**Hand-over note: painting robot arm for standard coating cells**

I visited a builder who sells ready-made coating cells from a catalogue to small finishing shops. They need a floor-standing six-axis painting robot arm, because hand spraying gives their customers uneven coats. They would take about 200 a year.

What they told me:

- **Load:** 10 kg at the tool flange. The centre of mass lies up to 100 mm ahead of the tool face and 50 mm off its axis.
- **Reach:** 2001 mm from the upright turning axis to the wrist centre.
- **Movement:** the arm turns at least 150° each way on its foot. With the upper arm upright, the forearm swings at least 150° up and 70° down from level. The wrist bends 120° each way.
- **Speed:** at least 120°/s on the first three axes and 300°/s on the last three.
- **Accuracy:** it returns to a taught point within 0.2 mm.
- **Mass:** 310 kg at most, for their plinth and lifting gear.
- **Floor:** four M16 anchors on a 340 mm square.
- **Tool:** ISO 9409-1-40-4-M6 flange.
- **Supply:** three-phase 380 V, 5 kVA. The control cabinet stands apart. Its power and signal leads end in two separate size 16 B industrial plugs.
- **Surroundings:** indoors, IP30. The user pulls a fabric sleeve over the arm. The coats do not burn, and the arm is never used in an explosive atmosphere.
- **Service:** the shops have no robot workshop. Motors and any belts must be changeable with the arm bolted down.
- **Cost:** at most EUR 11,000 to make, without the cabinet. Above that the cell falls out of their catalogue price band.

Processes and suppliers are open.

# The design

**What 10 kg at two metres asks**

1. **Static loads come first.** I estimate 48 kg for the upper arm, 21 for the elbow, 14 for the forearm and 3 for the wrist.
   - Shoulder (J2), stretched out: (48 × 0.30 + 21 × 0.77 + 14 × 1.45 + 3 × 1.86 + 10 × 2.04) × 9.81 = 750 N m.
   - Elbow (J3), forearm level: (21 × 0.04 + 14 × 0.72 + 3 × 1.13 + 10 × 1.31) × 9.81 = 270 N m.
   - Roll (J4) and bend (J5), wrist bent: (10 × 0.21 + 3 × 0.05) × 9.81 = 22 N m.
   - Flange (J6): 10 × 0.05 × 9.81 = 5 N m.

   One kilogram at the wrist costs the shoulder 18 N m, so the far links must be light.

**Folding a long arm**

2. **Link lengths.** The shoulder stands 160 mm ahead of the turning axis (J1). The upper arm is 730 mm. The wrist lies 1102 mm along and 140 mm above the elbow, so the reach is 160 + 730 + √(1102² + 140²) = 2001 mm. The shorter link carries the heavy elbow.

3. **The elbow motor sits at the elbow.** A parallelogram would keep it at the shoulder, but its rods limit the swing and rub the sleeve. The whole elbow link costs J2 only 21 × 0.77 × 9.81 = 159 N m.

4. **The upper arm lies beside the elbow.** A forked arm astride it would need a second bearing, and a gap deep enough for a housing that sweeps more than 200 mm round J3. Side by side, the forearm swings 180° up and 80° down, and stays in the plane of the turning axis.

**Six drives**

5. **J1 is hollow.** A motor on the axis would push the harness outside, where it must follow 340° of turn. I put the motor beside the axis. A 24-tooth pinion drives a 78-tooth gear and a hollow 36.75:1 cycloidal reducer, 119:1 in all. The spur stage comes before the reducer, which divides its play by 36.75.

6. **J2 and J3 are cycloidal units with the motor on the axis.** Their own main bearings carry the links. Strain-wave units of this torque would take shock loads less well.

7. **J4 is a hollow strain-wave unit.** It is driven by a 1.8:1 belt, so the wrist leads pass through its middle in a 22 mm bore. One 90 × 115 × 13 crossed-roller bearing carries the forearm. It sees about 210 N m, or 800 at J3's peak, against a static rating of 2400.

8. **The wrist motors sit in the forearm.** A braked 200 W motor is 96 mm long without its shaft, and the wrist body is only 88 mm. Motors at the elbow would need concentric shafts about a metre long. Two belts are cheaper. One drives J5. The other turns a cross shaft on the J5 axis, then a mitre pair and the J6 reducer. The controller must correct J6 whenever J5 bends.

| Axis | Motor | Total ratio | Asked / rated, N m | Speed, °/s | Motor, rpm |
|---|---|---|---|---|---|
| J1 | 3 kW | 119 | acceleration / 910 | 150 | 2990 of 5000 |
| J2 | 3 kW | 161 | 750 / 1225 | 140 | 3760 of 5000 |
| J3 | 1 kW | 141 | 270 / 350 | 165 | 3880 of 5000 |
| J4 | 400 W | 91.8 | 22 / 39 | 360 | 5510 of 6000 |
| J5 | 200 W | 100 | 22 / 28 | 330 | 5500 of 6000 |
| J6 | 200 W | 50 | 5 / 11 | 600 | 5000 of 6000 |

**Iron near the floor, aluminium beyond the elbow**

9. **Base, turret and upper arm are ductile iron.** It is about 2.4 times as stiff as aluminium for the same walls, and cheaper. The upper arm's weight costs J2 only 48 × 0.30 × 9.81 = 141 N m. From the elbow on, the housings are A356 or 6061, which also serves the mass limit.

10. **The large shells are sand cast.** The cost aim decides this. At 200 a year simple patterns pay, while die-casting tools do not. Welded boxes would need many plates, stress relief and added bosses. Casting asks for 1.5° draft, cored rooms and 3 mm of stock on most machined faces.

**Stopping a runaway arm**

11. **Steel pins take the blow.** J1 has a sleeved 24 mm pin that meets a lug at 171°. J2 has two such pins in polyurethane buffers. A full-speed hit brings an estimated 420 J on J1 and 280 J on J2. Pins that stay elastic would pass a harder shock to castings and reducers, so these bend and are replaced. J1's is reached through a hatch in the base.

**Leads that survive the turning**

12. **Each joint up to J4 has its own way for leads.** The harness loops under the base deck and rises through a 48 mm bore, so J1 twists a long free length. Two 32 mm conduits bridge shoulder and elbow. Slit rubber inserts at their ends keep pull off the plugs. The wrist leads twist inside the forearm neck. A hose takes grease from the rear plate to J1.

**Making**

- Sand cast and machined: base, turret, upper arm, shoulder cover, junction box, elbow housing and cover, forearm neck and fork, side covers. The pilots of reducer and motor on J2 are cut in one set-up, and so are those on J3.
- Milled from block: wrist body, since a casting would still need close bores on three sides.
- Turned: flanges, shafts, bearing seats, pulleys, pins. Gears are hobbed and case-hardened.
- Laser cut: plates, skirt ring, elbow cap. The J4 motor bracket is also bent.
- Spun: shoulder cap and J1 motor hood.
- Bought: servos with brakes and absolute encoders, reducers, bearings, seals, belts, mitre gears, conduit fittings, connectors.

**Assembly and service**

1. With the turret upside down, fit the J1 stop and reducer, then lower the base onto it and bolt it.
2. Turn it upright. Pull in the base cables with their grip. Fit the J1 motor, the J2 reducer and motor, then the upper arm.
3. Build the elbow with its J3 and J4 drives on the bench, and bolt it to the arm.
4. Build the wrist into the fork, add motors, belts and the wrist leads with their grip, then bolt the neck to the elbow and the fork to the neck.
5. Pull the arm leads through, fit conduits, grease, close the covers, anchor and zero.

Each motor comes out behind a cover; J3 and J4 share one. The brakes are in the motors, so the arm or wrist must be propped first. In a shop without a robot workshop a makeshift prop can slip and drop the arm on the fitter. Bolted locks for J2 and J3, worked out for 750 and 270 N m and adjustable to whatever angle a dead motor leaves, must therefore be added before release and come with each robot; they add some cost. For the J4 belt or the forearm, four in-line plugs are parted; at 15 mm across they pass the 22 mm tube one by one.

**Check against the brief**

- **Payload:** met on static torque; J5 is tightest, 22 of 28 N m. Acceleration torque, and motor heat under covers and sleeve, have to be worked out for a painting cycle.
- **Reach:** met, 2001 mm.
- **Movement:** met. J1 ±170° (asked 150), forearm 180° up (150) and 80° down (70), wrist ±135° (120).
- **Speed:** met by ratio and motor speed; the slowest are J2 at 140°/s (asked 120) and J5 at 330°/s (300).
- **Repeatability 0.2 mm:** to be tested. The J1 gears alone have 0.16 mm of play, which gives 0.16 / 78 / 36.75 × 2001 = 0.11 mm at the wrist when the direction changes. Reducer play comes on top: the 1 arcmin usual for J1's class is 0.00029 × 2001 = 0.58 mm. Points must therefore be approached from one side, or J1 needs gearing with less play.
- **Mass:** estimated at 275 kg, within 310; to be weighed.
- **Anchors:** met, 18 mm holes on 340 mm. With the arm over a corner, J2's peak torque alone puts 3060 / 0.48 = 6.4 kN on one bolt.
- **Tool flange and plugs:** met. Four M6 on a 40 mm circle, 50 mm spigot, 25 mm recess; one 16 B plug for power, one for signals.
- **Supply:** to be tested. Lifting on J2 and J3 together at full speed takes (750 × 2.44 + 270 × 2.88) / 0.78 = 3.3 kW at the motor shafts. Drive losses and acceleration peaks come on top; at peak torque J2 alone would take 3060 × 2.44 / 0.78 = 9.6 kW. The controller needs a power limit, sized before release.
- **IP30:** missed at the upper arm's windows, to be tested elsewhere. IP3X must stop a 2.5 mm wire, and the skirt ring under the turret leaves (398 − 394) / 2 = 2 mm all round, to be tried with the wire. J1's zero notch in the base is milled from the front and ends below the band that the ring runs round; cut up through that band, it would open the gap to 4 mm. The upper arm's windows expose only insulated leads and an earth lug, but let the wire in. They need covers, unless the buyer, still to be asked, wants IP30 only round live parts.
- **Surroundings:** the arm has no purge, so it suits only coats that do not burn, as asked. The sleeve's fit over the moving conduits is to be tried.
- **Service:** missed for the J2 and J3 motors until their locks are worked out, since nothing sure holds the arm while one of them is out. Access to all motors and belts is met; times are to be tested.
- **Cost:** not costed; quotes for all parts, and the work of assembly and testing, must be summed against the EUR 11,000. Sand casting, repeated motors, belts and one side-cover pattern for both sides serve it.

Weak spots I accept: a full-speed hit costs a stop pin. The covers have no gaskets, so paint mist is kept out by the sleeve alone.

J3 to J6 have no mechanical stops and rely on the controller, and that I do not accept: running on, J3 and J4 could tear live leads and their earth, J5 could drive the tool into the fork, and J6 could tear the gun's hose. Before release each needs a mechanical stop that can end a full-speed run, J3's just beyond its 180° and 80°, J4's just short of half a turn each way, J5's just beyond 135° and J6's just beyond a full turn; the blow on housings and reducers has to be worked out at all four, and the slack of the leads checked at J3 and J4. The model does not yet have these stops or the locks for J2 and J3.

design.py (build123d, millimetres) builds the pieces and their assembly, and ends with product, the parts list, where each made piece names the folder of its shop programs. Its other words: bodies: what moves as one, the first standing still; joins: how the copies of a body hold; joints: a tree, each at 0 in the pose drawn; couples: gears, screws, belts and cables; cables: drawn only; order: each copy with the way it comes from, and how far; show: about six seconds of the product at work; stands: false if it is held, hung or bolted down; mounted: what a wall, door or bench holds; part_of: the larger machine; yearly: how many are made in a year; spec: the ratings, loads, sizes and flows of such a product; drives: what moves each axis; tools: tool points with their payload. Part 1 of 5:

FILE: design.py
"""Six-axis floor-mounted coating arm: 10 kg payload, 2001 mm reach.

It is IP30 and has no purge: it works under a fabric sleeve with coats that do not burn, and never in an explosive atmosphere."""

import math
from bisect import bisect
from functools import cache

from build123d import *


# ---------------------------------------------------------------- axes and pose
SHOULDER_X, SHOULDER_Z = 160, 570
UPPER_ARM = 730
ELBOW_RISE = 140
FOREARM = 1102
TOOL_FACE = 104
ARM_LEAN, FOREARM_RISE, ROLL, BEND = 47.5, 33, 14, 83

# ---------------------------------------------------------------- shop sizes
STOCK = 3  # on cast faces that are machined
DRAFT = math.tan(math.radians(1.5))
PLAY = 0.04  # off a pilot's diameter
TIGHT = 0.01  # on the seats of ball bearings, k6 and N6
UNIT_PLAY = 0.07  # off the pilots of a cycloidal reducer, within H7/h7
NIP = 0.3  # a bearing's clamp stands so far off its shoulder, and so bears on the ring alone; the rings come up to 0.12 narrow
SEAL_LEAD = math.tan(math.radians(25))  # of the cone that leads a shaft into a lip seal
DOWEL_PRESS, DOWEL_PLAY, DOWEL_LAND = 0.02, 0.05, 0.2  # diamond pins: on the shank's diameter (p6), off the head's
MARK_W = 6  # zero marks: a notch on each side of a joint, and a key of this width drops into both at zero
PITCH = {3: 0.5, 4: 0.7, 5: 0.8, 6: 1, 8: 1.25, 10: 1.5, 12: 1.75, 16: 2, 32: 1.5}
CLEAR = {3: 3.4, 4: 4.5, 5: 5.5, 6: 6.6, 8: 9, 10: 11, 12: 13.5, 16: 18}
HEAD = {3: 5.5, 4: 7, 5: 8.5, 6: 10, 8: 13, 10: 16, 12: 18, 16: 24}  # ISO 4762
KEY = {3: 2.5, 4: 3, 5: 4, 6: 5, 8: 6, 10: 8, 12: 10, 16: 14}
CENTRE_HOLE = (1.27, 2.2)  # radius and depth
# Grease seals: O-rings as (bore, cord). One in a corner lies in a chamfer of 1.4 cords, one on a face in a groove 0.8 cords deep: a fifth is squeezed.
SMALL_RING, J1_FACE_RING, MAIN_MOTOR_RING, J3_MOTOR_RING, WRIST_RING = (56, 2), (115, 2), (110, 2), (70, 1), (44, 1)
NOSE_RING, PILOT_RING = (115, 1.5), (60, 1.5)
CORNER, SQUEEZED = 1.4, 0.8
DRILL_POINT = math.tan(math.radians(20))


def polar(r, angle, at=(0, 0)):
    return at[0] + r * math.cos(math.radians(angle)), at[1] + r * math.sin(math.radians(angle))


def circle_of(count, d, start=0, at=(0, 0)):
    return [polar(d / 2, start + 360 * k / count, at) for k in range(count)]


def grid(us, vs):
    return [(u, v) for u in us for v in vs]


def box(u0, u1, v0, v1, r=0):
    return [(u0, v0, r), (u1, v0, r), (u1, v1, r), (u0, v1, r)]


def square(side, r=0):
    return box(-side / 2, side / 2, -side / 2, side / 2, r)


def shifted(corners, at):
    return [(u + at[0], v + at[1], *rest) for u, v, *rest in corners]


# ---------------------------------------------------------------- bought drives
# Servos: flange square and thickness, pilot and its height, screw circle and size, shaft and its length, lengths of motor, brake and encoder, key, thread in the shaft's end.
SERVO_3KW = dict(side=130, flange=12, pilot=110, lip=6, circle=145, screw=8, shaft=22, out=55, lengths=(136, 28, 26), key=8, end=(8, 19))
SERVO_1KW = dict(side=80, flange=8, pilot=70, lip=3, circle=90, screw=6, shaft=19, out=35, lengths=(82, 28, 22), key=6, end=(6, 16))
SERVO_400W = dict(side=60, flange=7, pilot=50, lip=3, circle=70, screw=5, shaft=14, out=30, lengths=(70, 27, 21), key=0)
SERVO_200W = dict(SERVO_400W, lengths=(48, 27, 21))
M23_D, M23_HEIGHT, M23_PITCH, M23_PLUG = 26, 21, 34, 68  # angled sockets of the 3 kW servo: their middle over its flat, and how far the plugs reach toward its flange
FLAT = 0.5  # depth of the flat that a set screw bears on
# Cycloidal reducers, from the output face inward: carrier, case pilot, case flange (diameter, from, to), length, bolts (count, circle, size), input hub, the carrier's O-ring,
# and the dowels of case and carrier (diameter, place); a dowel is two diameters long.
RV1 = dict(carrier=176, pilot=199, flange=(250, 26, 48), length=73, case_bolts=(14, 233, 10), bolts=(9, 142, 12), hub=86, ring=J1_FACE_RING, case_dowel=(8, (116.5, 0)), dowel=(10, (71, 0)))
RV2 = dict(carrier=160, pilot=186, flange=(221, 24, 48), length=80, case_bolts=(16, 204, 10), bolts=(16, 124, 10), hub=40, ring=SMALL_RING, case_dowel=(8, (102, 0)), dowel=(10, (43, 0)))
RV3 = dict(carrier=112, pilot=133, flange=(159, 18, 37), length=65, case_bolts=(16, 148, 6), bolts=(9, 84, 10), hub=32, ring=SMALL_RING, case_dowel=(6, (74, 0)), dowel=(8, (42, 0)))
INPUT_END = 34  # of the J2 and J3 input gears, from the output face
J1_REDUCTION, J2_REDUCTION, J3_REDUCTION, J4_REDUCTION, J5_REDUCTION, J6_REDUCTION = 36.75, 161, 141, 51, 100, 50

# ---------------------------------------------------------------- base
FOOT, FOOT_TOP = 396, 24
ANCHORS = grid((-170, 170), (-170, 170))
DOWELS = [(-125, -180), (125, 180)]
ANCHOR_WASHER = (48, 17, 8)
DRUM_FOOT_R, DRUM_TOP_R, DRUM_TOP, DRUM_WALL = 210, 200, 181, 14
DECK_TOP, DECK_UNDER = 140, 120
J1_SEAT = 136
BAND_D, BAND_Z = 394, 172  # the drum's top is machined where the skirt runs round it
ZERO_LAND, ZERO_Z = box(199, 230, -18, 18, 6.5), 154
ZERO_THREADS, FRONT_PAD_X, FRONT_PAD_THREAD = [(-9, 147), (9, 147)], 217, (0, 22)
HATCH_Y, HATCH_AT, HATCH_PAD, HATCH_T = 211, (0, 93), (54, 164), 3  # in the drum's far side, for the J1 stop pin; its pad: half width, top
HATCH_HALF, HATCH_DECK_Y = 32, 138  # its window goes on through the deck, under the pin's track
HATCH_WINDOW, HATCH_COVER, HATCH_SCREWS = box(-HATCH_HALF, HATCH_HALF, -61, 61, 12), box(-49, 49, -67, 67, 8), grid((-42, 42), (-50, 50))
GREASE_R, GREASE_ANGLE, NIPPLE_AT = 51, 200, (0, 75)  # J1 is filled from below, through a hose from the connector plate
GREASE_IN = polar(GREASE_R, GREASE_ANGLE)
PANEL_X, BOX_HALF, BOX_TOP = -328, 96, 150
PANEL, PANEL_T = box(-89, 89, 4, 146, 8), 4
PANEL_SCREWS = grid((-82, 82), (22, 75, 128))
PANEL_WINDOW = box(-72, 72, 16, 134, 8)
POWER_PLUG, SIGNAL_PLUG = (-40, 75), (40, 75)  # Han 16 B bulkhead housings, 58 wide over their levers
PLUG_CUTOUT, PLUG_SCREWS = box(-17.5, 17.5, -43, 43, 3), grid((-16, 16), (-51.5, 51.5))
BATTERY_AT, BATTERY_SEAT, BATTERY_COVER_T = (-282, 0), 148, 2  # in the roof of the connector box
BATTERY_WINDOW, BATTERY_COVER, BATTERY_RECESS = box(-26, 26, -49, 49, 8), box(-32, 32, -63, 63, 8), box(-34, 34, -65, 65, 10)
BATTERY_SCREWS = grid((-18, 18), (-57, 57))
BOARD_W, BOARD_L, BOARD_T, BOARD_POSTS, POST_H = 42, 88, 1.6, grid((-16.5, 16.5), (-39.5, 39.5)), 8
HOLDER_PEGS = [(-3.5, 23.25), (15.5, 23.25), (3.5, -23.25), (-15.5, -23.25)]  # of the two cell holders
EARTH_AT = (-52, 20)  # under the deck
J1_TUBE_D, J1_TUBE_BORE, J1_TUBE_TOP, J1_TUBE_FLANGE = 56, 48, 263, (84, 6)
J1_TRACK_D, J1_TRACK_LEAD, J1_TRACK_L = J1_TUBE_D - 0.05, 1.8, 16  # where the lip seal runs on it: diameter, rise of the lead-in, hardened length
J1_TUBE_SCREWS = circle_of(4, 72, 45)
TRUNKS = [(11, -14, 4), (7, -4, 16), (11, 13, -3), (7, 10, 12), (13, -9, -12), (10, 5, -15), (5, 1, 4)]  # power and signal of J1, J2 and the arm, and earth: diameter and place in the tube
LOOP_R, CLAMP_ANGLE, CLAMP_Z, CLAMP_BORE, CLAMP_REACH = 135, 150, 100, 38, (30, 21)  # the harness's loop under the deck, and its clamp: ring beside and below the screw
CLAMP_AT = polar(LOOP_R - CLAMP_REACH[0], CLAMP_ANGLE)

# ---------------------------------------------------------------- turret
DISC_R, DISC_UNDER, DISC_TOP = 217, 184, 208
TURRET_PARTING = -50
SKIRT_T, SKIRT_BORE = 8, BAND_D + 4
SKIRT_SCREWS = circle_of(12, 420, 7.5)
HOLD_DOWNS = [SKIRT_SCREWS[k] for k in (2, 3, 7, 8)]  # these threads go through, and hold the casting on the mill
STOP_AT, STOP_SLEEVE, STOP_RELIEF, STOP_LUG_TOP = (162, 0), (32, 30), (38, 26), 172  # J1 stop, inside the drum; its sleeve, and the room that its pin bends in: diameter, length
J1_PIN_L, J1_PIN_SEAT, J1_PIN_GROOVE = 118, 54, (21, 9, 18)  # the groove for its set screw: diameter, width, and its middle from the inner end
J1_PIN_TOP = DISC_UNDER + STOP_RELIEF[1] + J1_PIN_SEAT
STOP_SCREW_X, STOP_SCREW_AT = 196, (STOP_AT[1], J1_PIN_TOP - J1_PIN_GROOVE[2])  # in the turret's front
WALL_Y, PAD_Y = -97, -102
WALL = [(-205, 200, 0), (197, 200, 0), (197, 540, 0), (130, 690, 0), (-75, 527, 30), (-130, 527, 8), (-130, 467, 20), (-205, 333, 30)]
WALL_STEP, WALL_STEP_DEPTH = [(-150, 447, 0), (-100, 497, 50), (-45, 497, 50), (0, 470, 20), (50, 520, 0), (50, 650, 0), (-150, 650, 0)], 5  # set back round the lifting eye's boss
WALL_THREADS = [(152, 391), (152, 407)]
BARREL_R, BARREL_END = 135, 40
SHOULDER = (SHOULDER_X, SHOULDER_Z)
BARREL_PADS, BARREL_PAD_END = [(30, 52, 149), (-62, -36, 153)], -15  # from and to which angle, and how far out
BARREL_PAD_THREADS = [polar(r - 9, a, SHOULDER) for low, high, r in BARREL_PADS for a in (low + 5, high - 5)]
COWL_RIM = [(135, 56, 130), (56, 135, 130), (-56, 135, 130), (-135, 56, 130), (-135, -70, 60), (-70, -155, 40), (75, -155, 40), (135, -62, 60)]
COWL_END = [(100, 62, 40), (44, 118, 40), (-44, 118, 40), (-100, 62, 40), (-100, -55, 40), (-62, -138, 24), (66, -138, 24), (100, -36, 40)]
COWL_Y, COWL_WALL = 200, 5
COWL_PAD = [(105, box(116, 119.5, -46, 30, 1.5)), (165, box(104, 115, -42, 26, 3))]  # y, and its section there
COWL_LUGS = [(121, 78), (-121, 78), (124, -100), (-121, -106)]
TUB_FAR = 185
TUB = [(197, -50, 0), (193, 116, 16), (66, TUB_FAR, 60), (-144, TUB_FAR, 70), (-201, 110, 60), (-205, -50, 0)]
TUB_TOP, TUB_WALL, RIB_Z, LOW_RIB_Z = 365, 10, (296, 314), (232, 240)
UPPER_RIBS, LOWER_RIBS = (-22, 26, 74), (60, 100)  # y of the upright ribs on the front
EYE_AT, EYE_Z = (-112, -81), 526
FAR_EYE_AT, FAR_EYE_Z, CROWN_EYE_AT, CROWN_EYE_Z = (32, 160), TUB_TOP - 2, (SHOULDER_X, TURRET_PARTING), SHOULDER_Z + BARREL_R
GEAR_MODULE, CENTRE_TEETH, PINION_TEETH = 2, 78, 24
J1_MOTOR_ANGLE, J1_MOTOR_Z = 145, 272
J1_MOTOR = polar(GEAR_MODULE * (CENTRE_TEETH + PINION_TEETH) / 2, J1_MOTOR_ANGLE)
GEAR_Z, GEAR_T, GEAR_BORE, GEAR_SCREWS = 222, 16, 66, circle_of(6, 75)
PINION_Z, PINION_T, PINION_L = 216, 24, 44
GEAR_ROOF, J1_SEAL, J1_BEARING, J1_BEARING_Z = 248, (56, 70, 8), (90, 115, 13), 240
J1_PILOT_DEPTH, WALL_FOOT_HALF = 20, 42  # under the junction box, the side wall has a foot that roofs the J1 case's pilot
CARRIER_ROOM_Y, GEAR_ROOM_Y, GEAR_ROOM_BOSS = -92, -86, 4  # that wall's inner face beside the J1 carrier and the centre gear, and its boss behind a screw of the junction box
J1_SEAL_Z, GRIP_SEAT = J1_BEARING_Z + J1_BEARING[2] + 1, 62  # the bearing's outer ring floats by 1
WELL_AT, HOOD_D, HOOD_FLANGE, HOOD_H, HOOD_T = (-86, 68), 200, 228, 106, 2  # off the motor's axis, toward its plugs
HOOD_SCREWS = circle_of(6, 218, 30)
J2_FACE, J2_MOTOR_Y = -112, -5
GREASE_OUT = (30, 236)  # J1's outlet, in the tub's far side
# J2's grease room is drained and filled from under the barrel, until grease shows at the vent plug: it is then 72 % full. The top port lets the air out.
J2_ROOM_R, J2_WEB, J2_TOP_PORT = 90, 23, (0, 83)
J2_DRAIN_Y, J2_DRAIN_ANGLE, J2_DRAIN_R = -40, -67.5, 169  # between two of the case bolts
VENT_AT, VENT_X = (-12, 34), 140  # y, and z above J2; how far it lies before J2
VENT_WAY_X, VENT_WAY_D = 73, 6  # where its way turns into the grease room
VENT = (VENT_AT[0], SHOULDER_Z + VENT_AT[1])
JUNCTION_UNDER, JUNCTION_WALL, JUNCTION_Y, JUNCTION_NOSE_Y = 216, 6, -190, -203
JUNCTION = [(-203, JUNCTION_UNDER, 14), (-18, JUNCTION_UNDER, 14), (-18, 372, 14), (-112, 372, 30), (-170, 340, 30), (-203, 275, 30)]
JUNCTION_SLOPE, JUNCTION_RIDGE = (0.32, 0.5), 352  # the roof falls along x and toward -y
JUNCTION_SCREWS = [(-190, 229), (-164, 329), (-31, 359), (-31, 229)]
JUNCTION_TOE, JUNCTION_GRIP = (124, 230), 30
CABLE_WINDOW = box(-162, -100, 266, 328, 12)
TURRET_BLOCK, BLOCK = (-58, 290), (44, 56, 64)  # harness connector: place; length, width, height
BLOCK_SCREWS = [(0, -35), (0, 35)]
TURRET_EARTH = (-130, 240)  # in the junction box
GLAND_AT, CONDUIT_D = (44, -160), 32
FRONT_BUFFER, FRONT_BUFFER_L = [(-20, -36, 5), (20, -36, 5), (17, 12, 20), (6, 36, 5), (-8, 36, 5), (-20, 6, 20)], 64
FRONT_BUFFER_AT, REAR_BUFFER_AT, REAR_BUFFER_L = (163, 282), (-56, 393), 74
FRONT_BUFFER_PIN, FRONT_BUFFER_SCREW = (0, 12), (0, -20)
PIN_D, PIN_L, PIN_SEAT, PIN_PRESS = 24, 100, 36, 0.04  # the steel pin in each buffer takes the blow
PAD_BORE = PIN_D + 0.1
BUFFER_PINS = [*shifted([FRONT_BUFFER_PIN], FRONT_BUFFER_AT), REAR_BUFFER_AT]

# ---------------------------------------------------------------- upper arm: x from J2 to J3
ARM_FACE, ARM_WALL = -105, 9
BEAM = [(10, -166, -120, 100), (45, -177, -119, 95), (85, -204, -120, 83), (125, -225, -124, 76), (190, -230, -131, 78),
        (255, -230, -134, 79), (330, -227, -129, 74), (420, -221, -114, 65), (480, -216, -107, 61), (527, -212, -105, 60)]  # x, near, far, half width
SHANK = [(495, -165, -108, 57), (560, -165, -107, 61), (UPPER_ARM, -165, -110, 67)]
SHANK_LIP, LIP_Y = [(520, -58, 0), (560, -59.5, 0), (668, -63.3, 4), (668, -52, 4), (520, -45, 0)], -176  # along the shank's front edge
FLANK_PAD, FLANK_PAD_Z = box(383, 411, -146, -124, 5), -71
SCOOP = [(20, -80, 0), (120, -56, 60), (214, -34, 14), (214, 34, 14), (120, 56, 60), (20, 80, 0)]
NOTCH = box(470, 546, -27, 27, 12)
SCOOP_PAD, SCOOP_PAD_Y, SCOOP_PAD_Z = (115, 160), -228, 74  # a pad on each side of the scoop
SCOOP_THREADS, NOTCH_THREADS, NOTCH_Y = grid((124,), (-66, 66)), grid((497, 512), (-44,)), -214
RING_FACE, SHOULDER_CAP_Y, SHOULDER_WEB_Y, SHOULDER_CAP_D = -170, -158, -132, 168
ELBOW_CAP_Y, ELBOW_WEB_Y, ELBOW_CAP_D, CAP_T = -160, -126, 136, 3
ELBOW_RING_R, CROWN_D, CROWN_H, CROWN_R, CROWN_T = 84, 128, 22, 6, 2  # the shoulder cap's raised middle
SHOULDER_CAP_SCREWS, ELBOW_CAP_SCREWS = circle_of(3, 156, -12), circle_of(3, 123)
HOLDERS, HOLDER_REACH = [(192, -150, 17), (492, -134, -19)], (25, 54)  # conduit holders: screw; ring beside and above it
HOLDER_SOCKET = (-4, 12)  # floor and mouth of the socket that takes the conduit's end
ARM_LEADS, EARTH_D = [(6 - k % 2, *polar(8.6, 45 * k)) for k in range(8)], 4  # power and signal of J3 to J6, round the earth lead: diameter and place
STAR_SEAT, STAR_T = 30, 8  # the cable stars, which grip those leads at both ends of both conduits
ARM_EARTH = (203, -152, -20)

# ---------------------------------------------------------------- elbow: x along the forearm, origin on J3
J4_AXIS = (0, ELBOW_RISE)
ELBOW_DRUM_R, ELBOW_NEAR, ELBOW_FAR, ELBOW_WALL = 101, -72, 74, 8
ELBOW_BOX = [(151, 223, 12), (-48, 216, 40), (-108, 172, 30), (-134, 105, 30), (-92, 10, 30), (40, 20, 0), (82, 66, 20), (153, 68, 12)]
ELBOW_LID = [(150, 218, 12), (-46, 212, 40), (-104, 170, 30), (-128, 105, 30), (-110, 62, 14), (152, 68, 12)]
ELBOW_LID_Y, DRUM_LID_Y, LID_WALL, LID_GRIP = 156, 115, 4.5, 30
DRUM_LUG, REAR_RIB = (0, -107), (-129, 122)
ELBOW_LID_SCREWS = [(139, 206), (141, 80), (-42, 200), (-114, 106), polar(88, -20), polar(88, -160), DRUM_LUG]
LID_RIBS = [(-8, 30, -8, 30), (-8, 30, -30, 8), (-8, 8, -8, 30), (-30, 8, -8, 8), (-8, 30, -8, 8), (-30, 8, -8, 8)]  # round the screws inside it, out to the wall
J3_FACE, J3_MOTOR_Y, J3_WEB = -111, -26, 17
J3_PLUGS = [(-53, 0), (53, 0)]  # grease plugs
NOSE_R, NOSE_END = 72, 201
J4_WALL, J4_SEAT = 126, 142  # both faces of the wall that closes J4's grease room
J4_UNIT = dict(flange=107, flange_t=8, body=85, length=35, hub=38, shoulder=43, bore=29, tail=40, nose=13, recess=60)
CLAMP_RING_D, CLAMP_RING_T = 96, 6  # behind the J4 bearing's inner ring
J4_FACE = J4_SEAT + J4_UNIT["length"]
J4_OUT_X = J4_FACE + CLAMP_RING_T
J4_CASE_SCREWS, J4_OUT_SCREWS = circle_of(12, 98, 15), circle_of(12, 75)
# The wave generator's shaft runs between two ball bearings, one in that wall and one in the J4 flange, each with a lip seal beyond it.
# 200 N of belt pull puts 315 N on the first and 115 N on the second, of 4450 N.
INPUT_BEARING, INPUT_SEAL, INPUT_BEARING_X = (40, 52, 7), (38, 48, 4), (J4_SEAT - 8, J4_FACE - 3)  # 6808
INPUT_SEAL_SEAT = INPUT_SEAL[2] + 1
J4_CORED = (J4_UNIT["hub"] + 4 - 2 * STOCK, J4_UNIT["flange"] - 2 * STOCK)  # through that wall, and through the nose
J4_PLUG_X, J4_PLUG_R = 170, NOSE_R + 1.5  # grease plugs above and below
J4_BEARING, J4_SEAL = (90, 115, 13), (95, 110, 10)  # crossed rollers, 2400 N m at rest: the forearm asks 200, and 800 at J3's peak
SEAL_RING_T, SEAL_RING_D, SEAL_RING_SCREWS = 12, 140, circle_of(12, 128, 15)
SEAL_RING_PLAY = 0.2  # off its spigot, which centres only the lip seal
J4_FLANGE_X, J4_FLANGE_T, NECK_X = 215, 14, 229
J4_TUBE_X, J4_TUBE_D, J4_TUBE_BORE = 100, 27, 22
J4_TUBE_SEAT, J4_TUBE_SCREWS, J4_OUT_SEAT = 208, circle_of(3, 44, 90), 213
SLEEVE_X, SLEEVE_BORE, SLEEVE_LEAD = J4_OUT_X + J4_BEARING[2], J4_BEARING[0] - 0.05, 0.6  # the J4 wear sleeve
ELBOW_GLAND, ELBOW_EARTH = (108, 148), (-4, 122)
GUARD = box(96, J4_WALL + 4, -41, -36, 2.4)  # a cast web between the gland and the J4 pulley
BELT_PITCH, BELT_W, BELT_BACK, CORD = 5, 9, 1.7, 0.57  # HTD 5M
PULLEY_TEETH, J4_TEETH = 20, 36
PULLEY_HUB, PULLEY_FACE, PULLEY_RIM = 7, 11.5, 2  # lengths of hub, teeth and flange
J4_BELT_CENTRES, J4_MOTOR_X, BRACKET_T = 116.8, 90, 3  # a belt of 375
BRACKET_X, BRACKET_HALF, BRACKET_Y = 48, 48, 149.5
BRACKET_SCREWS = grid((57, 77), (ELBOW_RISE - 41, ELBOW_RISE + 41))
WRIST_PLUG_AT, WRIST_PLUG_Y, WRIST_PLUG = (-12, 181), -56, (52, 15, 24)  # where the wrist leads part; length and diameter of a plug, offset from the screw

# ---------------------------------------------------------------- forearm: x along J4, from the J3 station
NECK_R, NECK_WALL, NECK_ROOT_D, NECK_TIP_D, FORK_X = 46, 6, 136, 126, 566
NECK_ROOT_T, NECK_TIP_T, FORK_FLANGE_T = 16, 22, 18
NECK_SCREWS = [polar(58, a + b) for a in range(0, 360, 90) for b in (30, 60)]
FORK_SCREWS = [polar(55, a + b) for a in range(0, 360, 90) for b in (30, 60)]
NECK_PILOT, FORK_PILOT = 90, 90
NECK_DOWEL, FORK_DOWEL = (6, (58, 0)), (6, (55, 0))
J4_INDEX, J5_INDEX = (238, 0), (37, -20)  # screws in the rim of the neck's flange and in the wrist's back
BACK_FACE = (50, 4, 6)  # seats behind a flange: diameter, height, reach past the screw
LEAD_GRIP, WRIST_LEADS = (78, 8), [(6, -4.3, -4.3), (5, 4.3, -4.3), (6, 4.3, 4.3), (5, -4.3, 4.3)]  # power and signal of J5 and J6: diameter and place
FAN = 3  # the leads lie so much wider apart in their grip than in the J4 tube
FORK_REAR, FORK_R, FORK_SIDE, FORK_GAP, CROTCH_X = 735, 51, 60, 44, 1002
COVER_SCREWS = grid([FORK_REAR + (FOREARM - FORK_REAR) * k / 4 for k in range(5)], (-47, 47)) + [(FORK_REAR - 47, 0), (FOREARM + 47, 0)]
COVER_H, COVER_RIM, COVER_CROWN_R, COVER_WALL = 24, 4, 36, 4.5
J5_MOTOR_X, J6_MOTOR_X, LEDGE_Y, PLATE_T = FOREARM - 320, FOREARM - 180, 46, 5  # belts of 740 and 460
PLATE, PLATE_SCREWS = box(-36, 36, -43, 43, 5), grid((-13, 13), (-38.5, 38.5))
PRONG_BORE, PRONG_SEAT, PRONG_FLANGE, PRONG_SCREWS = 70, 51, (84, 6), circle_of(12, 77, 15)
PULLEY_Y, J4_PULLEY_X, SLOT = 58.5, 102.5, 4  # SLOT: travel that tensions a belt
SHAFT_END, J5_MARK = 76, (25, 42)

# ---------------------------------------------------------------- wrist: x toward the tool, origin at the wrist centre
WRIST_HALF, WRIST_FRONT = 42, 46
J5_OUT_D, J5_OUT_Y, WRIST_WEB_Y, J5_OUT_SCREWS = 50, -28, -22, circle_of(6, 34)
J5_DOWEL, J6_DOWEL = (4, (0, 17)), (4, polar(17, 160))
SEAT_PILOT, SEAT_FLANGE, SEAT_Y, SEAT_SCREWS = 44, 62, 34, circle_of(4, 53, 45)
SMALL_BEARING, SIDE_BEARING, SIDE_BEARING_Y = (10, 22, 6), (35, 47, 7), 47  # 6900 and 6807
BEVEL_MODULE, BEVEL_TEETH, BEVEL_BACK, SHIM = 1.5, 20, 25, (10.05, 13.5, 1)
INNER_BEARING, CROSS_OUTER_BEARING, J6_OUTER_BEARING = 26, 52, 44
CROSS_SEAL, CROSS_SEAL_Y = (10, 18, 4), 46  # keeps the bevel pair's grease from the belt
NOSE_D, NOSE_PLATE_T, J6_SEAT = 82, 10, 64
NOSE_SCREWS = grid((-33, 33), (-33, 33))
J6_UNIT = dict(pilot=60, flange=77, flange_t=8, body=62, out=46, recess=22, shaft=8, hub=12)
J6_HUB_END, HUB_WASHER = WRIST_FRONT + NOSE_PLATE_T + J6_UNIT["hub"], (4.3, 12, 1.6)  # DIN 7349
J6_CASE_SCREWS = circle_of(8, 70, 22.5)
J6_CASE_END, J6_SCREW_SEAT, J6_MARK_W = 79, 82, 4
CAP_END, FLANGE_X, J6_SEAL = 90, 84, (50, 58, 4)
TOOL_D, TOOL_RECESS, TOOL_CIRCLE = 50, 25, 40  # ISO 9409-1-40-4-M6
FLANGE_SCREWS = [polar(19, a) for a in (75, 105, 255, 285)]


# ================================================================ modelling helpers
# A face of a piece, by the way that it looks. Points on it are (x, y), (x, z) or (y, z) of the piece.
def top(z):
    return Plane((0, 0, z), (1, 0, 0), (0, 0, 1))


def under(z):
    return Plane((0, 0, z), (1, 0, 0), (0, 0, -1))


def far(y):
    return Plane((0, y, 0), (1, 0, 0), (0, 1, 0))


def near(y):
    return Plane((0, y, 0), (1, 0, 0), (0, -1, 0))


def front(x):
    return Plane((x, 0, 0), (0, 1, 0), (1, 0, 0))


def rear(x):
    return Plane((x, 0, 0), (0, 1, 0), (-1, 0, 0))


ACROSS = {"x": front, "y": far, "z": top}
CUT = Mode.SUBTRACT


def point_on(plane, u, v):
    flip = -1 if plane.y_dir.Y + plane.y_dir.Z < 0 else 1
    return plane.origin + plane.x_dir * u + plane.y_dir * (v * flip)


def places(plane, points=((0, 0),)):
    return [Plane(point_on(plane, *p), plane.x_dir, plane.z_dir).location for p in points]


def outline(plane, corners, inset=0.0):
    """A polygon of (u, v, radius) corners with its corners rounded, drawn in by inset."""
    points = [Vector(c[0], c[1]) for c in corners]
    turn = math.copysign(1, sum(a.cross(b).Z for a, b in zip(points, points[1:] + points[:1])))
    bends = []
    for k, p in enumerate(points):
        a, b = (p - points[k - 1]).normalized(), (points[(k + 1) % len(points)] - p).normalized()
        angle = math.atan2(a.cross(b).Z, a.dot(b))
        inward = Vector(-a.Y - b.Y, a.X + b.X).normalized() * turn
        side = math.copysign(1, angle) * turn
        p = p + inward * (inset / math.cos(angle / 2))
        r = max(corners[k][2] - inset * side, 1) if corners[k][2] else 0
        reach = r * abs(math.tan(angle / 2))
        bends.append([point_on(plane, q.X, q.Y) for q in (p - a * reach, p + inward * (side * r * (1 / math.cos(angle / 2) - 1)), p + b * reach)])
    edges = []
    for bend, following in zip(bends, bends[1:] + bends[:1]):
        if (bend[0] - bend[2]).length > 1e-6:
            edges.append(Edge.make_three_point_arc(*bend))
        if (bend[2] - following[0]).length > 1e-6:
            edges.append(Edge.make_line(bend[2], following[0]))
    return Face(Wire(edges))


def stadium(u0, u1, r):
    return box(u0 - r, u1 + r, -r, r, r)


def block(axis, corners, start, end, mode=Mode.ADD):
    """An outline, extruded along an axis."""
    plane = ACROSS[axis](start)
    extrude(outline(plane, corners), end - start, dir=plane.z_dir, mode=mode)


def lofted(faces, edge=0, mode=Mode.ADD, ruled=True):
    """A loft through sections; edge rounds the rim of the last one."""
    solid = Solid.make_loft([f.outer_wire() for f in faces], ruled)
    if edge:
        solid = solid.fillet(edge, min(solid.faces(), key=lambda f: (f.center() - faces[-1].center()).length).edges())
    add(solid, mode=mode)


def tapered(axis, corners, *levels, edge=0, mode=Mode.ADD):
    """An outline with draft: levels are (place along the axis, inset)."""
    lofted([outline(ACROSS[axis](h), corners, inset) for h, inset in levels], edge, mode)


def round_solid(place, profile):
    """A profile of (r, h) or (r, h, radius) corners, revolved about the z of a place."""
    section = outline(near(0), [(*p, 0)[:3] for p in profile])
    return Solid.revolve(section, 360, Axis.Z).moved(place)


def revolved(axis, profile, at=((0, 0),), mode=Mode.ADD):
    add([round_solid(p, profile) for p in places(ACROSS[axis](0), at)], mode=mode)


def rod(axis, d, start, end, at=((0, 0),), mode=Mode.ADD, d_end=None):
    revolved(axis, [(0, start), (d / 2, start), ((d_end or d) / 2, end), (0, end)], at, mode)


def ridged(axis, start, end, reach=140):
    """Trims the body in hand to two ridged faces, which draw from a parting across that outline's second axis."""
    lean = reach * DRAFT
    block(axis, [(start, 0, 0), (start + lean, -reach, 0), (end - lean, -reach, 0), (end, 0, 0), (end - lean, reach, 0), (start + lean, reach, 0)], -900, 900, Mode.INTERSECT)


def creases(body):
    """The sharp inside corners of a body."""
    beside = {}
    for face in body.faces():
        for edge in face.edges():
            beside.setdefault(edge, []).append(face)
    normals = {edge: [face.normal_at(edge @ 0.5) for face in faces] for edge, faces in beside.items() if len(faces) == 2}
    return [edge for edge, (a, b) in normals.items() if a.dot(b) < 0.9 and body.is_inside(edge @ 0.5 + (a - b).normalized() * 0.3)]


def chamfered(profile):
    """A profile of (r, h, chamfer) corners, with the chamfers cut."""
    out = []
    for k, (r, h, *c) in enumerate(profile):
        for q in (profile[k - 1], profile[(k + 1) % len(profile)]) if c else ():
            run = math.hypot(q[0] - r, q[1] - h)
            out.append((r + (q[0] - r) * c[0] / run, h + (q[1] - h) * c[0] / run))
        out += [] if c else [(r, h)]
    return out


def eased(rows, count):
    """Rows at even steps on curves through the given ones."""
    xs = [r[0] for r in rows]
    rates = [[(q - p) / (b[0] - a[0]) for p, q in zip(a, b)] for a, b in zip(rows, rows[1:])]
    slopes = [rates[0], *([2 * p * q / (p + q) if p * q > 0 else 0 for p, q in zip(a, b)] for a, b in zip(rates, rates[1:])), rates[-1]]
    out = []
    for i in range(count):
        x = xs[0] + (xs[-1] - xs[0]) * i / (count - 1)
        k = min(bisect(xs, x), len(xs) - 1) - 1
        h = xs[k + 1] - xs[k]
        t = (x - xs[k]) / h
        out.append([(1 + 2 * t) * (1 - t) ** 2 * a + t * (1 - t) ** 2 * h * p + t * t * (3 - 2 * t) * b + t * t * (t - 1) * h * q
                    for a, b, p, q in zip(rows[k], rows[k + 1], slopes[k], slopes[k + 1])])
    return out


# ================================================================ machined features
# Each cuts the part in hand and is noted in FEATURES, from which the programs are written.
FEATURES = []


def note(kind, name, plane, **sizes):
    FEATURES.append(dict(kind=kind, name=name, plane=plane, **sizes))


def turned(profile):
    """The body of a turned piece, about z."""
    note("turned", "profile", top(0), profile=chamfered(profile))
    revolved("z", chamfered(profile))


def grooved(name, d, width, z):
    """A groove round a turned piece, down to that diameter."""
    note("groove", name, top(z), d=d, width=width)
    revolved("z", [(d / 2, z - width / 2), (d, z - width / 2), (d, z + width / 2), (d / 2, z + width / 2)], mode=CUT)


def faced(name, plane, stock=STOCK):
    """Everything beyond the plane is milled off."""
    note("face", name, plane, stock=stock)
    extrude(outline(plane, square(2600)), 30, dir=plane.z_dir, mode=CUT)


def profiled(name, plane, corners, depth):
    """What lies outside an outline is milled away, to a depth."""
    floor = outline(plane.offset(-depth), corners)
    note("profile", name, plane.offset(-depth), corners=corners, height=depth)
    extrude(outline(plane.offset(-depth), square(600)) - floor, depth, dir=plane.z_dir, mode=CUT)


def pocket(name, plane, corners, height, band=None):
    """A flat floor at the plane, with walls of that height. band: only so wide a rim has metal to cut."""
    floor = outline(plane, corners)
    note("pocket", name, plane, corners=corners, height=height, band=band)
    extrude(floor, height, dir=plane.z_dir, mode=CUT)


def bore(name, plane, d, depth, at=((0, 0),), cored=0, stock=0, lead=0, fit=False, island=0, to_size=None):
    """A round seat from stock above the plane to depth below it. cored: the opening that is there already; island: a diameter left standing;
    to_size: how deep the boring head goes, if not that depth."""
    note("bore", name, plane, d=d, depth=depth, at=[point_on(plane, *p) for p in at], cored=cored, stock=stock, lead=lead, fit=fit, island=island, to_size=depth if to_size is None else to_size)
    mouth = [(d / 2, -lead), (d / 2 + lead, 0)] + [(d / 2, 0)] * bool(stock) if lead else []
    profile = [(island / 2, -depth), (d / 2, -depth), *mouth, *([(d / 2, stock)] if stock or not lead else []), (island / 2, stock)]
    add([round_solid(p, profile) for p in places(plane, at)], mode=CUT)


def back_faced(name, plane, screws):
    """Seats for screw heads behind a flange, open toward its rim."""
    d, height, past = BACK_FACE
    at = [polar(math.hypot(*p) - past + d / 2, math.degrees(math.atan2(p[1], p[0]))) for p in screws]
    note("back", name, plane, at=[point_on(plane, *p) for p in at], d=d, height=height)
    add([round_solid(p, [(0, 0), (d / 2, 0), (d / 2, height), (0, height)]) for p in places(plane, at)], mode=CUT)


def back_bored(name, plane, d, height):
    """A round seat behind a narrower bore, through which it is cut."""
    note("recess", name, plane, at=[plane.origin], d=d, height=height)
    add(round_solid(plane.location, [(0, 0), (d / 2, 0), (d / 2, height), (0, height)]), mode=CUT)


def hole_profile(d, depth, above, sunk=None):
    mouth = [(sunk[0] / 2, above), (sunk[0] / 2, -sunk[1]), (d / 2, -sunk[1])] if sunk else [(d / 2, above)]
    return [(0, above), *mouth, (d / 2, -depth)]


def drilled(name, plane, at, d, depth, sunk=None, above=0, reamed=False, blind=False):
    """Holes; sunk is a counterbore's (diameter, depth); above: how far rough metal may stand over the plane."""
    note("drill", name, plane, at=[point_on(plane, *p) for p in at], d=d, depth=depth, sunk=sunk, above=above, reamed=reamed, blind=blind)
    end = [(d / 2 - 0.1, -depth), (d / 2 - 0.1, -depth - 1), (0, -depth - 1 - (d / 2 - 0.1) * DRILL_POINT)] if reamed and blind else [(0, -depth - d / 2 * DRILL_POINT * blind)]
    add([round_solid(p, hole_profile(d, depth, above, sunk) + end) for p in places(plane, at)], mode=CUT)


def counterbored(name, plane, at, d, height):
    """Room for screw heads, from a height above the plane that they bear on."""
    note("sink", name, plane, at=[point_on(plane, *p) for p in at], d=d, height=height)
    add([round_solid(p, [(0, 0), (d / 2, 0), (d / 2, height), (0, height)]) for p in places(plane, at)], mode=CUT)


def tapped(name, plane, at, m, depth, through=False, sunk=None, above=0, way=0):
    """Metric threads, at their major diameter; a blind one is drilled 2.5 pitches deeper, a port as deep as its way."""
    core, deep = round(m - PITCH[m] + 0.01, 1), way or depth + (0 if through else 2.5 * PITCH[m])
    note("tap", name, plane, at=[point_on(plane, *p) for p in at], m=m, pitch=PITCH[m], d=core, depth=depth, deep=deep, through=through, sunk=sunk, above=above)
    end = [(0, -depth)] if through else [(core / 2, -depth), (core / 2, -deep), (0, -deep - core / 2 * DRILL_POINT)]
    add([round_solid(p, hole_profile(m, depth, above, sunk) + end) for p in places(plane, at)], mode=CUT)


def dowelled(name, plane, dowel, at=(0, 0), room=0):
    """The reamed hole for half a dowel; room: on the side where it slides in."""
    d, place = dowel
    drilled(name, plane, shifted([place], at), d, d + room, reamed=True, blind=True)


def led_in(name, plane, d, lead, at=((0, 0),)):
    """A chamfer at the far end of a bore."""
    note("lead", name, plane, at=[point_on(plane, *p) for p in at], d=d, lead=lead)
    add([round_solid(p, [(0, -lead), (d / 2, -lead), (d / 2 + lead, 0), (0, 0)]) for p in places(plane, at)], mode=CUT)


def notch(end, angle, run, width=MARK_W):
    """The outline of a zero mark: it runs out at that angle from the middle of its round end."""
    return [(*polar(v, angle + 90, polar(u, angle, end)), r) for u, v, r in stadium(0, run, width / 2)]


def zero_mark(name, plane, end, angle, depth, run=8, width=MARK_W):
    floor = plane.offset(-depth)
    note("mark", name, floor, at=[point_on(floor, *p) for p in (polar(run, angle, end), end)], width=width, height=depth)
    extrude(outline(floor, notch(end, angle, run, width)), depth, dir=plane.z_dir, mode=CUT)


def bolt_circle(bolts, at=(0, 0)):
    return circle_of(bolts[0], bolts[1], 180 / bolts[0], at)


def servo_screws(servo, at=(0, 0), turn=0):
    return circle_of(4, servo["circle"], 45 + turn, at)


# ================================================================ base
def drum_r(z):
    return DRUM_FOOT_R + (DRUM_TOP_R - DRUM_FOOT_R) * z / DRUM_TOP


@cache
def base_skin():
    with BuildPart() as skin:
        tapered("z", square(FOOT, 28), (-STOCK, 0), (FOOT_TOP + 2, 1), edge=3)
        tray = DRUM_TOP_R - DRUM_WALL
        revolved("z", [(0, -STOCK), (drum_r(-STOCK), -STOCK), (DRUM_TOP_R, DRUM_TOP, 3), (tray, DRUM_TOP, 3), (tray - 2, DECK_TOP, 8), (0, DECK_TOP)])
        # Connector box, and the pads at the front and for the hatch
        tapered("z", box(PANEL_X - 4.8, -170, -BOX_HALF, BOX_HALF, 8), (-STOCK, 0), (BOX_TOP, 2.8), edge=5)
        tapered("z", box(190, FRONT_PAD_X, -19, 19, 5), (-STOCK, 0), (46, 1.5), edge=3)
        tapered("z", box(-HATCH_PAD[0], HATCH_PAD[0], tray - 10, HATCH_Y + 4.8, 4), (-STOCK, 0), (HATCH_PAD[1], 3), edge=3)
        rod("z", 2 * tray - 8, DECK_TOP, DRUM_TOP, mode=CUT, d_end=2 * tray - 4)
        fillet([e for e in creases(skin.solid()) if e.length > 100 and e.center().Z < 2 * FOOT_TOP], 6)
        fillet(creases(skin.solid()), 2.5)
        tapered("z", box(-tray - 6, 30 - STOP_AT[0], -9, 9, 4), (DECK_TOP - 2, 0), (STOP_LUG_TOP, 1), edge=2)  # stops J1 at 171 degrees
    return skin.part


@cache
def base_core():
    """The room under the deck and in the box, with its prints."""
    roof, boss = DECK_TOP - DRUM_WALL, DECK_UNDER - STOCK
    with BuildPart() as core:
        revolved("z", [(0, -40), (168, -40), (170, -STOCK), (170, 16, 4), (drum_r(16) - DRUM_WALL, 16, 8), (drum_r(roof) - DRUM_WALL, roof, 10),
                       (108, roof, 6), (96, boss, 6), (25, boss), (25, DECK_TOP), (23, DECK_TOP + 30), (0, DECK_TOP + 30)])
        block("x", box(-80, 80, 12, roof - 4, 12), PANEL_X + 14, -160)
        block("x", box(-80, 80, 12, BOX_TOP - 12, 12), PANEL_X + 14, -205)
        block("x", PANEL_WINDOW, PANEL_X - 20, PANEL_X + 16)
        block("z", box(PANEL_X - 50, PANEL_X - 2, -78, 78), -STOCK, 140)
        window = shifted(HATCH_WINDOW, HATCH_AT)
        block("y", window, STOP_AT[0], HATCH_Y + 20)
        tapered("z", box(-HATCH_HALF, HATCH_HALF, HATCH_DECK_Y, STOP_AT[0] + 16, 12), (roof - 1, 0), (DECK_TOP + 6, 0.5))
        block("z", box(-HATCH_HALF - 6, HATCH_HALF + 6, HATCH_Y + 2, HATCH_Y + 45), -STOCK, HATCH_PAD[1] - 6)
        tapered("z", shifted(BATTERY_WINDOW, BATTERY_AT), (BOX_TOP - 14, -0.5), (BOX_TOP + 25, 0.5))
        rod("z", 24, CLAMP_Z - STOCK, roof + 1, [CLAMP_AT], CUT, d_end=28)
    return core.part


def make_base():
    with BuildPart() as base:
        add(base_skin())
        add(base_core(), mode=CUT)
        faced("floor face", under(0))
        bore("bolt seat", under(DECK_UNDER), 172, 0, cored=50, stock=STOCK + 1)
        bore("tube ring seat", under(DECK_UNDER), J1_TUBE_D - 1, 5, cored=50, lead=CORNER * SMALL_RING[1] + 0.5)
        drilled("dowel holes", under(0), DOWELS, 12, 14, reamed=True, blind=True)
        tapped("tube threads", under(DECK_UNDER), J1_TUBE_SCREWS, 4, 10)
        tapped("earth thread", under(DECK_UNDER), [EARTH_AT], 5, 9)
        tapped("grease inlet", under(DECK_UNDER), [GREASE_IN], 8, 10, way=J1_SEAT - DECK_UNDER + 1)
        tapped("clamp thread", under(CLAMP_Z), [CLAMP_AT], 6, 13, sunk=(28, 0), above=STOCK)
        bore("J1 carrier pilot", top(DECK_TOP), RV1["carrier"], DECK_TOP - J1_SEAT, cored=50, lead=1, fit=True)
        bore("tube bore", top(J1_SEAT), J1_TUBE_D, J1_SEAT - DECK_UNDER + 0.5, cored=50, lead=0.5, fit=True)
        drilled("carrier bolt holes", top(J1_SEAT), bolt_circle(RV1["bolts"]), CLEAR[12], J1_SEAT - DECK_UNDER + STOCK, above=DECK_TOP - J1_SEAT)
        dowelled("carrier dowel hole", top(J1_SEAT), RV1["dowel"])
        bore("skirt band", top(DRUM_TOP), BAND_D + 26, DRUM_TOP - BAND_Z, island=BAND_D)
        pocket("zero land", top(ZERO_Z), ZERO_LAND, BAND_Z - ZERO_Z, band=7)
        pocket("battery seat", top(BATTERY_SEAT), shifted(BATTERY_RECESS, BATTERY_AT), BOX_TOP - BATTERY_SEAT, band=22)
        tapped("battery cover threads", top(BATTERY_SEAT), shifted(BATTERY_SCREWS, BATTERY_AT), 4, 10, through=True)
        drilled("anchor holes", top(FOOT_TOP + 2), ANCHORS, CLEAR[16], FOOT_TOP + 2 + STOCK)
        counterbored("anchor seats", top(FOOT_TOP), ANCHORS, 50, 3)
        faced("panel face", rear(PANEL_X))
        tapped("panel threads", rear(PANEL_X), PANEL_SCREWS, 5, 10)
        faced("hatch face", far(HATCH_Y))
        tapped("hatch threads", far(HATCH_Y), shifted(HATCH_SCREWS, HATCH_AT), 5, 10)
        tapped("front pad thread", front(FRONT_PAD_X), [FRONT_PAD_THREAD], 8, 12)
        zero_mark("J1 zero mark", front(ZERO_LAND[0][0]), (0, ZERO_Z + 12), -90, 4, run=7)  # ends below the band, so that the skirt's gap stays 2 there
        tapped("zero plate threads", front(math.ceil(drum_r(ZERO_THREADS[0][1]))), ZERO_THREADS, 4, 8)
    return base.part


# ================================================================ turret
def drawn_disc(r):
    """The disc as cast: round, but drawing from a parting that lies off its middle."""
    back = r + 1.5 - (r - TURRET_PARTING) * DRAFT
    return [(r + 1.5, TURRET_PARTING, 0), (back, r, r - 8), (-back, r, r - 8), (-r - 1.5, TURRET_PARTING, 0), (-0.61 * r, -r, r - 8), (0.61 * r, -r, r - 8)]


def junction_roof(x, y):
    return JUNCTION_RIDGE - JUNCTION_SLOPE[0] * x - JUNCTION_SLOPE[1] * (PAD_Y - y)


def wedge(x0, x1, y, lift=0):
    """A section of the junction box's sloping part."""
    return [(x0, JUNCTION_UNDER + lift, 12), (x1, JUNCTION_UNDER + lift, 12), (x1, junction_roof(x1, y), 12), (x0, junction_roof(x0, y), 12)]


def lug_ribs(centre, *levels):
    """A round-nosed rib for each screw of the shoulder cover; levels are (y, width)."""
    for u, v in COWL_LUGS:
        turn = Pos(centre[0], 0, centre[1]) * Rot(0, -math.degrees(math.atan2(v, u)), 0)
        lofted([turn * outline(far(y), stadium(math.hypot(u, v) - 16, math.hypot(u, v), width / 2)) for y, width in levels])


def drain_plane():
    (x, z), (u, w) = polar(J2_DRAIN_R, J2_DRAIN_ANGLE, SHOULDER), polar(1, J2_DRAIN_ANGLE)
    return Plane((x, J2_DRAIN_Y, z), (0, 1, 0), (u, 0, w))

@cache
def turret_skin():
    p, end = TURRET_PARTING, BARREL_END + STOCK
    with BuildPart() as skin:
        block("z", drawn_disc(DISC_R + STOCK), DISC_UNDER - STOCK, DISC_TOP + 2)
        block("x", [(-230, 170, 0), (230, 170, 0), (230, DISC_TOP + 1 - 280 * DRAFT, 0), (p, DISC_TOP + 1, 0), (-230, DISC_TOP + 1 - 180 * DRAFT, 0)], -240, 240, Mode.INTERSECT)
        # Side wall with the eye's boss, its front post and the pad for the junction box
        tapered("y", WALL, (p, 0), (WALL_Y, 1.5), edge=5)
        tapered("y", WALL_STEP, (WALL_Y - 1, 0), (WALL_Y + WALL_STEP_DEPTH, 4), mode=CUT)
        revolved("z", [(0, EYE_Z - 52), (14.5, EYE_Z - 52), (14.5, EYE_Z - 2, 3), (0, EYE_Z - 1)], [EYE_AT])
        tapered("y", box(174, 193, 200, 470, 4), (WALL_Y + 5, 0), (PAD_Y, 1), edge=2.5)
        tapered("y", JUNCTION, (WALL_Y + 8, 0), (PAD_Y - STOCK, 0.5))
        tapered("y", wedge(-40, 138, PAD_Y), (WALL_Y + 8, 0), (PAD_Y - STOCK, 0.5))
        # Shoulder barrel, with a rib for each screw of its cover
        revolved("y", [(0, p), (BARREL_R + 1.5, p), (BARREL_R, PAD_Y, 2), (0, PAD_Y)], [SHOULDER])
        tapered("y", shifted(COWL_RIM, SHOULDER), (p, -3), (end, -0.5))
        lug_ribs(SHOULDER, (p, 26), (end, 21))
        # Tub round the J1 gears, pedestal under the barrel, and their ribs
        tapered("z", TUB, (200, 0), (TUB_TOP, 0))
        tapered("y", box(45, 196, 340, 402, 8), (p, 0), (100, 4), edge=8)
        tapered("y", box(45, 196, 380, 450, 8), (p, 0.5), (end - 6, 3))
        block("z", [(209, p, 0), (203, 152, 12), (150, 152, 12), (70, TUB_FAR + 7, 60), (-20, TUB_FAR + 7, 0), (-20, p, 0)], *RIB_Z)
        tapered("y", box(170, 209, *RIB_Z, 4), (p, 0), (WALL_Y, 1.5), edge=3)
        block("z", [(180, p + 8, 0), (201.5, p + 8, 4), (197.5, 100, 4), (180, 100, 0)], *LOW_RIB_Z)
        block("z", box(180, 203, 4, 50, 5), 222, 234)
        for ribs, low, high in ((UPPER_RIBS, RIB_Z[1] - 2, TUB_TOP - 4), (LOWER_RIBS, LOW_RIB_Z[1] - 2, RIB_Z[0] + 2)):
            for y in ribs:
                block("z", box(185, 203 - (y - p) * DRAFT, y - 7, y + 7, 5), low, high)
        rod("x", 34, SHOULDER_X + VENT_X - 20, SHOULDER_X + VENT_X, [VENT], d_end=30)
        corners = creases(skin.solid())
        wall_foot = max((e for e in corners if e.center().Z < DISC_TOP + 2), key=lambda e: e.length)
        fillet([wall_foot, *(e for e in corners if (e @ 0.5).Z > SHOULDER_Z - BARREL_R + 5 and p + 5 < (e @ 0.5).Y < BARREL_END - 10)], 3)
        for low, high, r in BARREL_PADS:
            pad = [(*polar(radius, a, SHOULDER), round_off) for radius, a, round_off in ((124, low, 0), (r, low, 5), (r + 1, (low + high) / 2, 60), (r, high, 5), (124, high, 0))]
            tapered("y", pad, (WALL_Y, 1.3), (p, 0), (BARREL_PAD_END, 1))
        tapered("y", box(-WALL_FOOT_HALF, WALL_FOOT_HALF, DISC_TOP - 8, JUNCTION_UNDER + 8, 4), (WALL_Y + 8, 0), (PAD_Y - STOCK, 0.5))
        fillet(min(skin.edges(), key=lambda e: (e @ 0.5 - Vector(0, PAD_Y - STOCK, DISC_TOP)).length), 3)
    return skin.part


@cache
def turret_core():
    """The rooms of the turret. Round the reducers, the corners that carry no load are splayed in place of a fillet"""
    barrel = [SHOULDER]
    seat, boss, motor, roof = J2_FACE + RV2["flange"][2], J1_BEARING_Z + 1 - STOCK, J2_MOTOR_Y + STOCK, GEAR_ROOF + 13
    ledge, over_carrier = DISC_UNDER + J1_PILOT_DEPTH - STOCK, J1_SEAT + RV1["length"] + 3
    with BuildPart() as core:
        # Cable rooms in tub, wall, pedestal and barrel
        tapered("z", [(u, v - 24 * (v < 0), r or 16) for u, v, r in TUB], (DISC_TOP - 3, TUB_WALL + 2), (TUB_TOP - 12, TUB_WALL + 2), edge=8)
        block("y", [(-192, DISC_TOP - 3, 10), (184, DISC_TOP - 3, 10), (184, 520, 10), (95, 640, 10), (-66, 508, 20), (-112, 470, 20), (-192, 329, 20)], WALL_Y + 13, TURRET_PARTING - 10)
        block("y", box(58, 182, 330, 389, 8), TURRET_PARTING - 12, 89)
        block("y", [(58, 370, 8), (182, 370, 8), (182, 470, 8), (88, 470, 8), (58, 428, 8)], -38, 27)
        tapered("y", shifted(COWL_RIM, SHOULDER), (seat + 26, 13), (BARREL_END + 10, 14))
        # Metal that stays: round the reducers, the J1 gears, the buffers' pins and the grease ways
        revolved("y", [(0, -120), (BARREL_R - 1, -120), (BARREL_R - 1, seat + 26), (102, seat + 26, 5), (102, motor - 4), (98, motor), (0, motor)], barrel, CUT)
        revolved("z", [(0, 190), (130, 190), (130, 212), (128, 214), (115, 214, 4), (115, roof - 6), (109, roof), (72, roof), (46, J1_MOTOR_Z + STOCK - 0.5), (0, J1_MOTOR_Z + STOCK - 0.5)], mode=CUT)
        revolved("z", chamfered([(DISC_R - 12, 190), (250, 190), (250, 222), (DISC_R - 12, 222, 3)]), mode=CUT)
        rod("z", 88, 190, GEAR_ROOF + 4, [J1_MOTOR], CUT)
        rod("z", 176, GEAR_ROOF + 2, J1_MOTOR_Z + STOCK, [J1_MOTOR], CUT)
        rod("y", 52, -110, TURRET_PARTING + 2, BUFFER_PINS, CUT)
        rod("y", 24, 100, TUB_FAR, [GREASE_OUT], CUT)
        block("x", shifted(box(-40, 12, -12, 12, 11), VENT), SHOULDER_X + 85, SHOULDER_X + VENT_X, CUT)
        add(round_solid(drain_plane().location, [(0, 95 - J2_DRAIN_R), (12, 95 - J2_DRAIN_R), (12, 0), (0, 0)]), mode=CUT)
        rod("z", 28, TUB_TOP - 26, TUB_TOP, [FAR_EYE_AT], CUT, d_end=32)
        # Grease rooms and cored bores
        revolved("z", chamfered([(0, 170), (96.5, 170), (96.5, 210), (103, 216), (103, GEAR_ROOF, 4.5), (68, GEAR_ROOF, 2), (66.5, boss), (54.5, boss),
                                 (54.5, J1_SEAL_Z - STOCK, 2), (26, J1_SEAL_Z - STOCK), (26, J1_MOTOR_Z - 6), (GRIP_SEAT / 2 + 4, J1_MOTOR_Z + STOCK + 1), (0, J1_MOTOR_Z + STOCK + 1)]))
        rod("z", 64, 212, J1_MOTOR_Z, [J1_MOTOR])
        rod("z", 104, J1_MOTOR_Z - 10, J1_MOTOR_Z + 10, [J1_MOTOR])
        rod("z", HOOD_D, TUB_TOP - 20, TUB_TOP + 5, [WELL_AT])
        revolved("y", chamfered([(0, PAD_Y - 35), (107, PAD_Y - 35), (109, PAD_Y), (109, seat - STOCK, 2), (J2_ROOM_R, seat - STOCK), (J2_ROOM_R, J2_MOTOR_Y - J2_WEB, 3.5),
                                 (52, J2_MOTOR_Y - J2_WEB), (52, 10), (0, 10)]), barrel)
        block("y", CABLE_WINDOW, PAD_Y - 25, WALL_Y + 15)
        # The side wall runs on through J1's grease room, and closes it
        block("x", [(PAD_Y - 8, ledge, 0), (CARRIER_ROOM_Y, ledge, 0), (CARRIER_ROOM_Y, over_carrier, 0), (GEAR_ROOM_Y, GEAR_Z - 4, 0), (GEAR_ROOM_Y, GEAR_ROOF - 4, 0),
                    (GEAR_ROOM_Y + 5, GEAR_ROOF + 1, 0), (PAD_Y - 8, GEAR_ROOF + 1, 0)], -70, 70, CUT)
        rod("y", 24, GEAR_ROOM_Y - 2, GEAR_ROOM_Y + GEAR_ROOM_BOSS, JUNCTION_SCREWS[-1:], CUT, d_end=14)
        # Prints: under the disc, over the tub, beyond the barrel
        block("z", drawn_disc(DISC_R + 2 * STOCK), DISC_UNDER - 40, DISC_UNDER - STOCK)
        revolved("z", [(134, DISC_UNDER - 5), (200, DISC_UNDER - 5), (197, DISC_UNDER + 5), (137, DISC_UNDER + 5)])
        block("z", [(30, TURRET_PARTING, 0), (24, TUB_FAR, 0), *TUB[-3:]], TUB_TOP, TUB_TOP + 35)
        tapered("y", shifted(COWL_RIM, SHOULDER), (BARREL_END + STOCK, 13.9), (BARREL_END + 45, 16))
        rod("z", 56, DISC_UNDER + 2, J1_PIN_TOP + 12, [STOP_AT], CUT, d_end=50)  # boss of the J1 stop
    return core.part
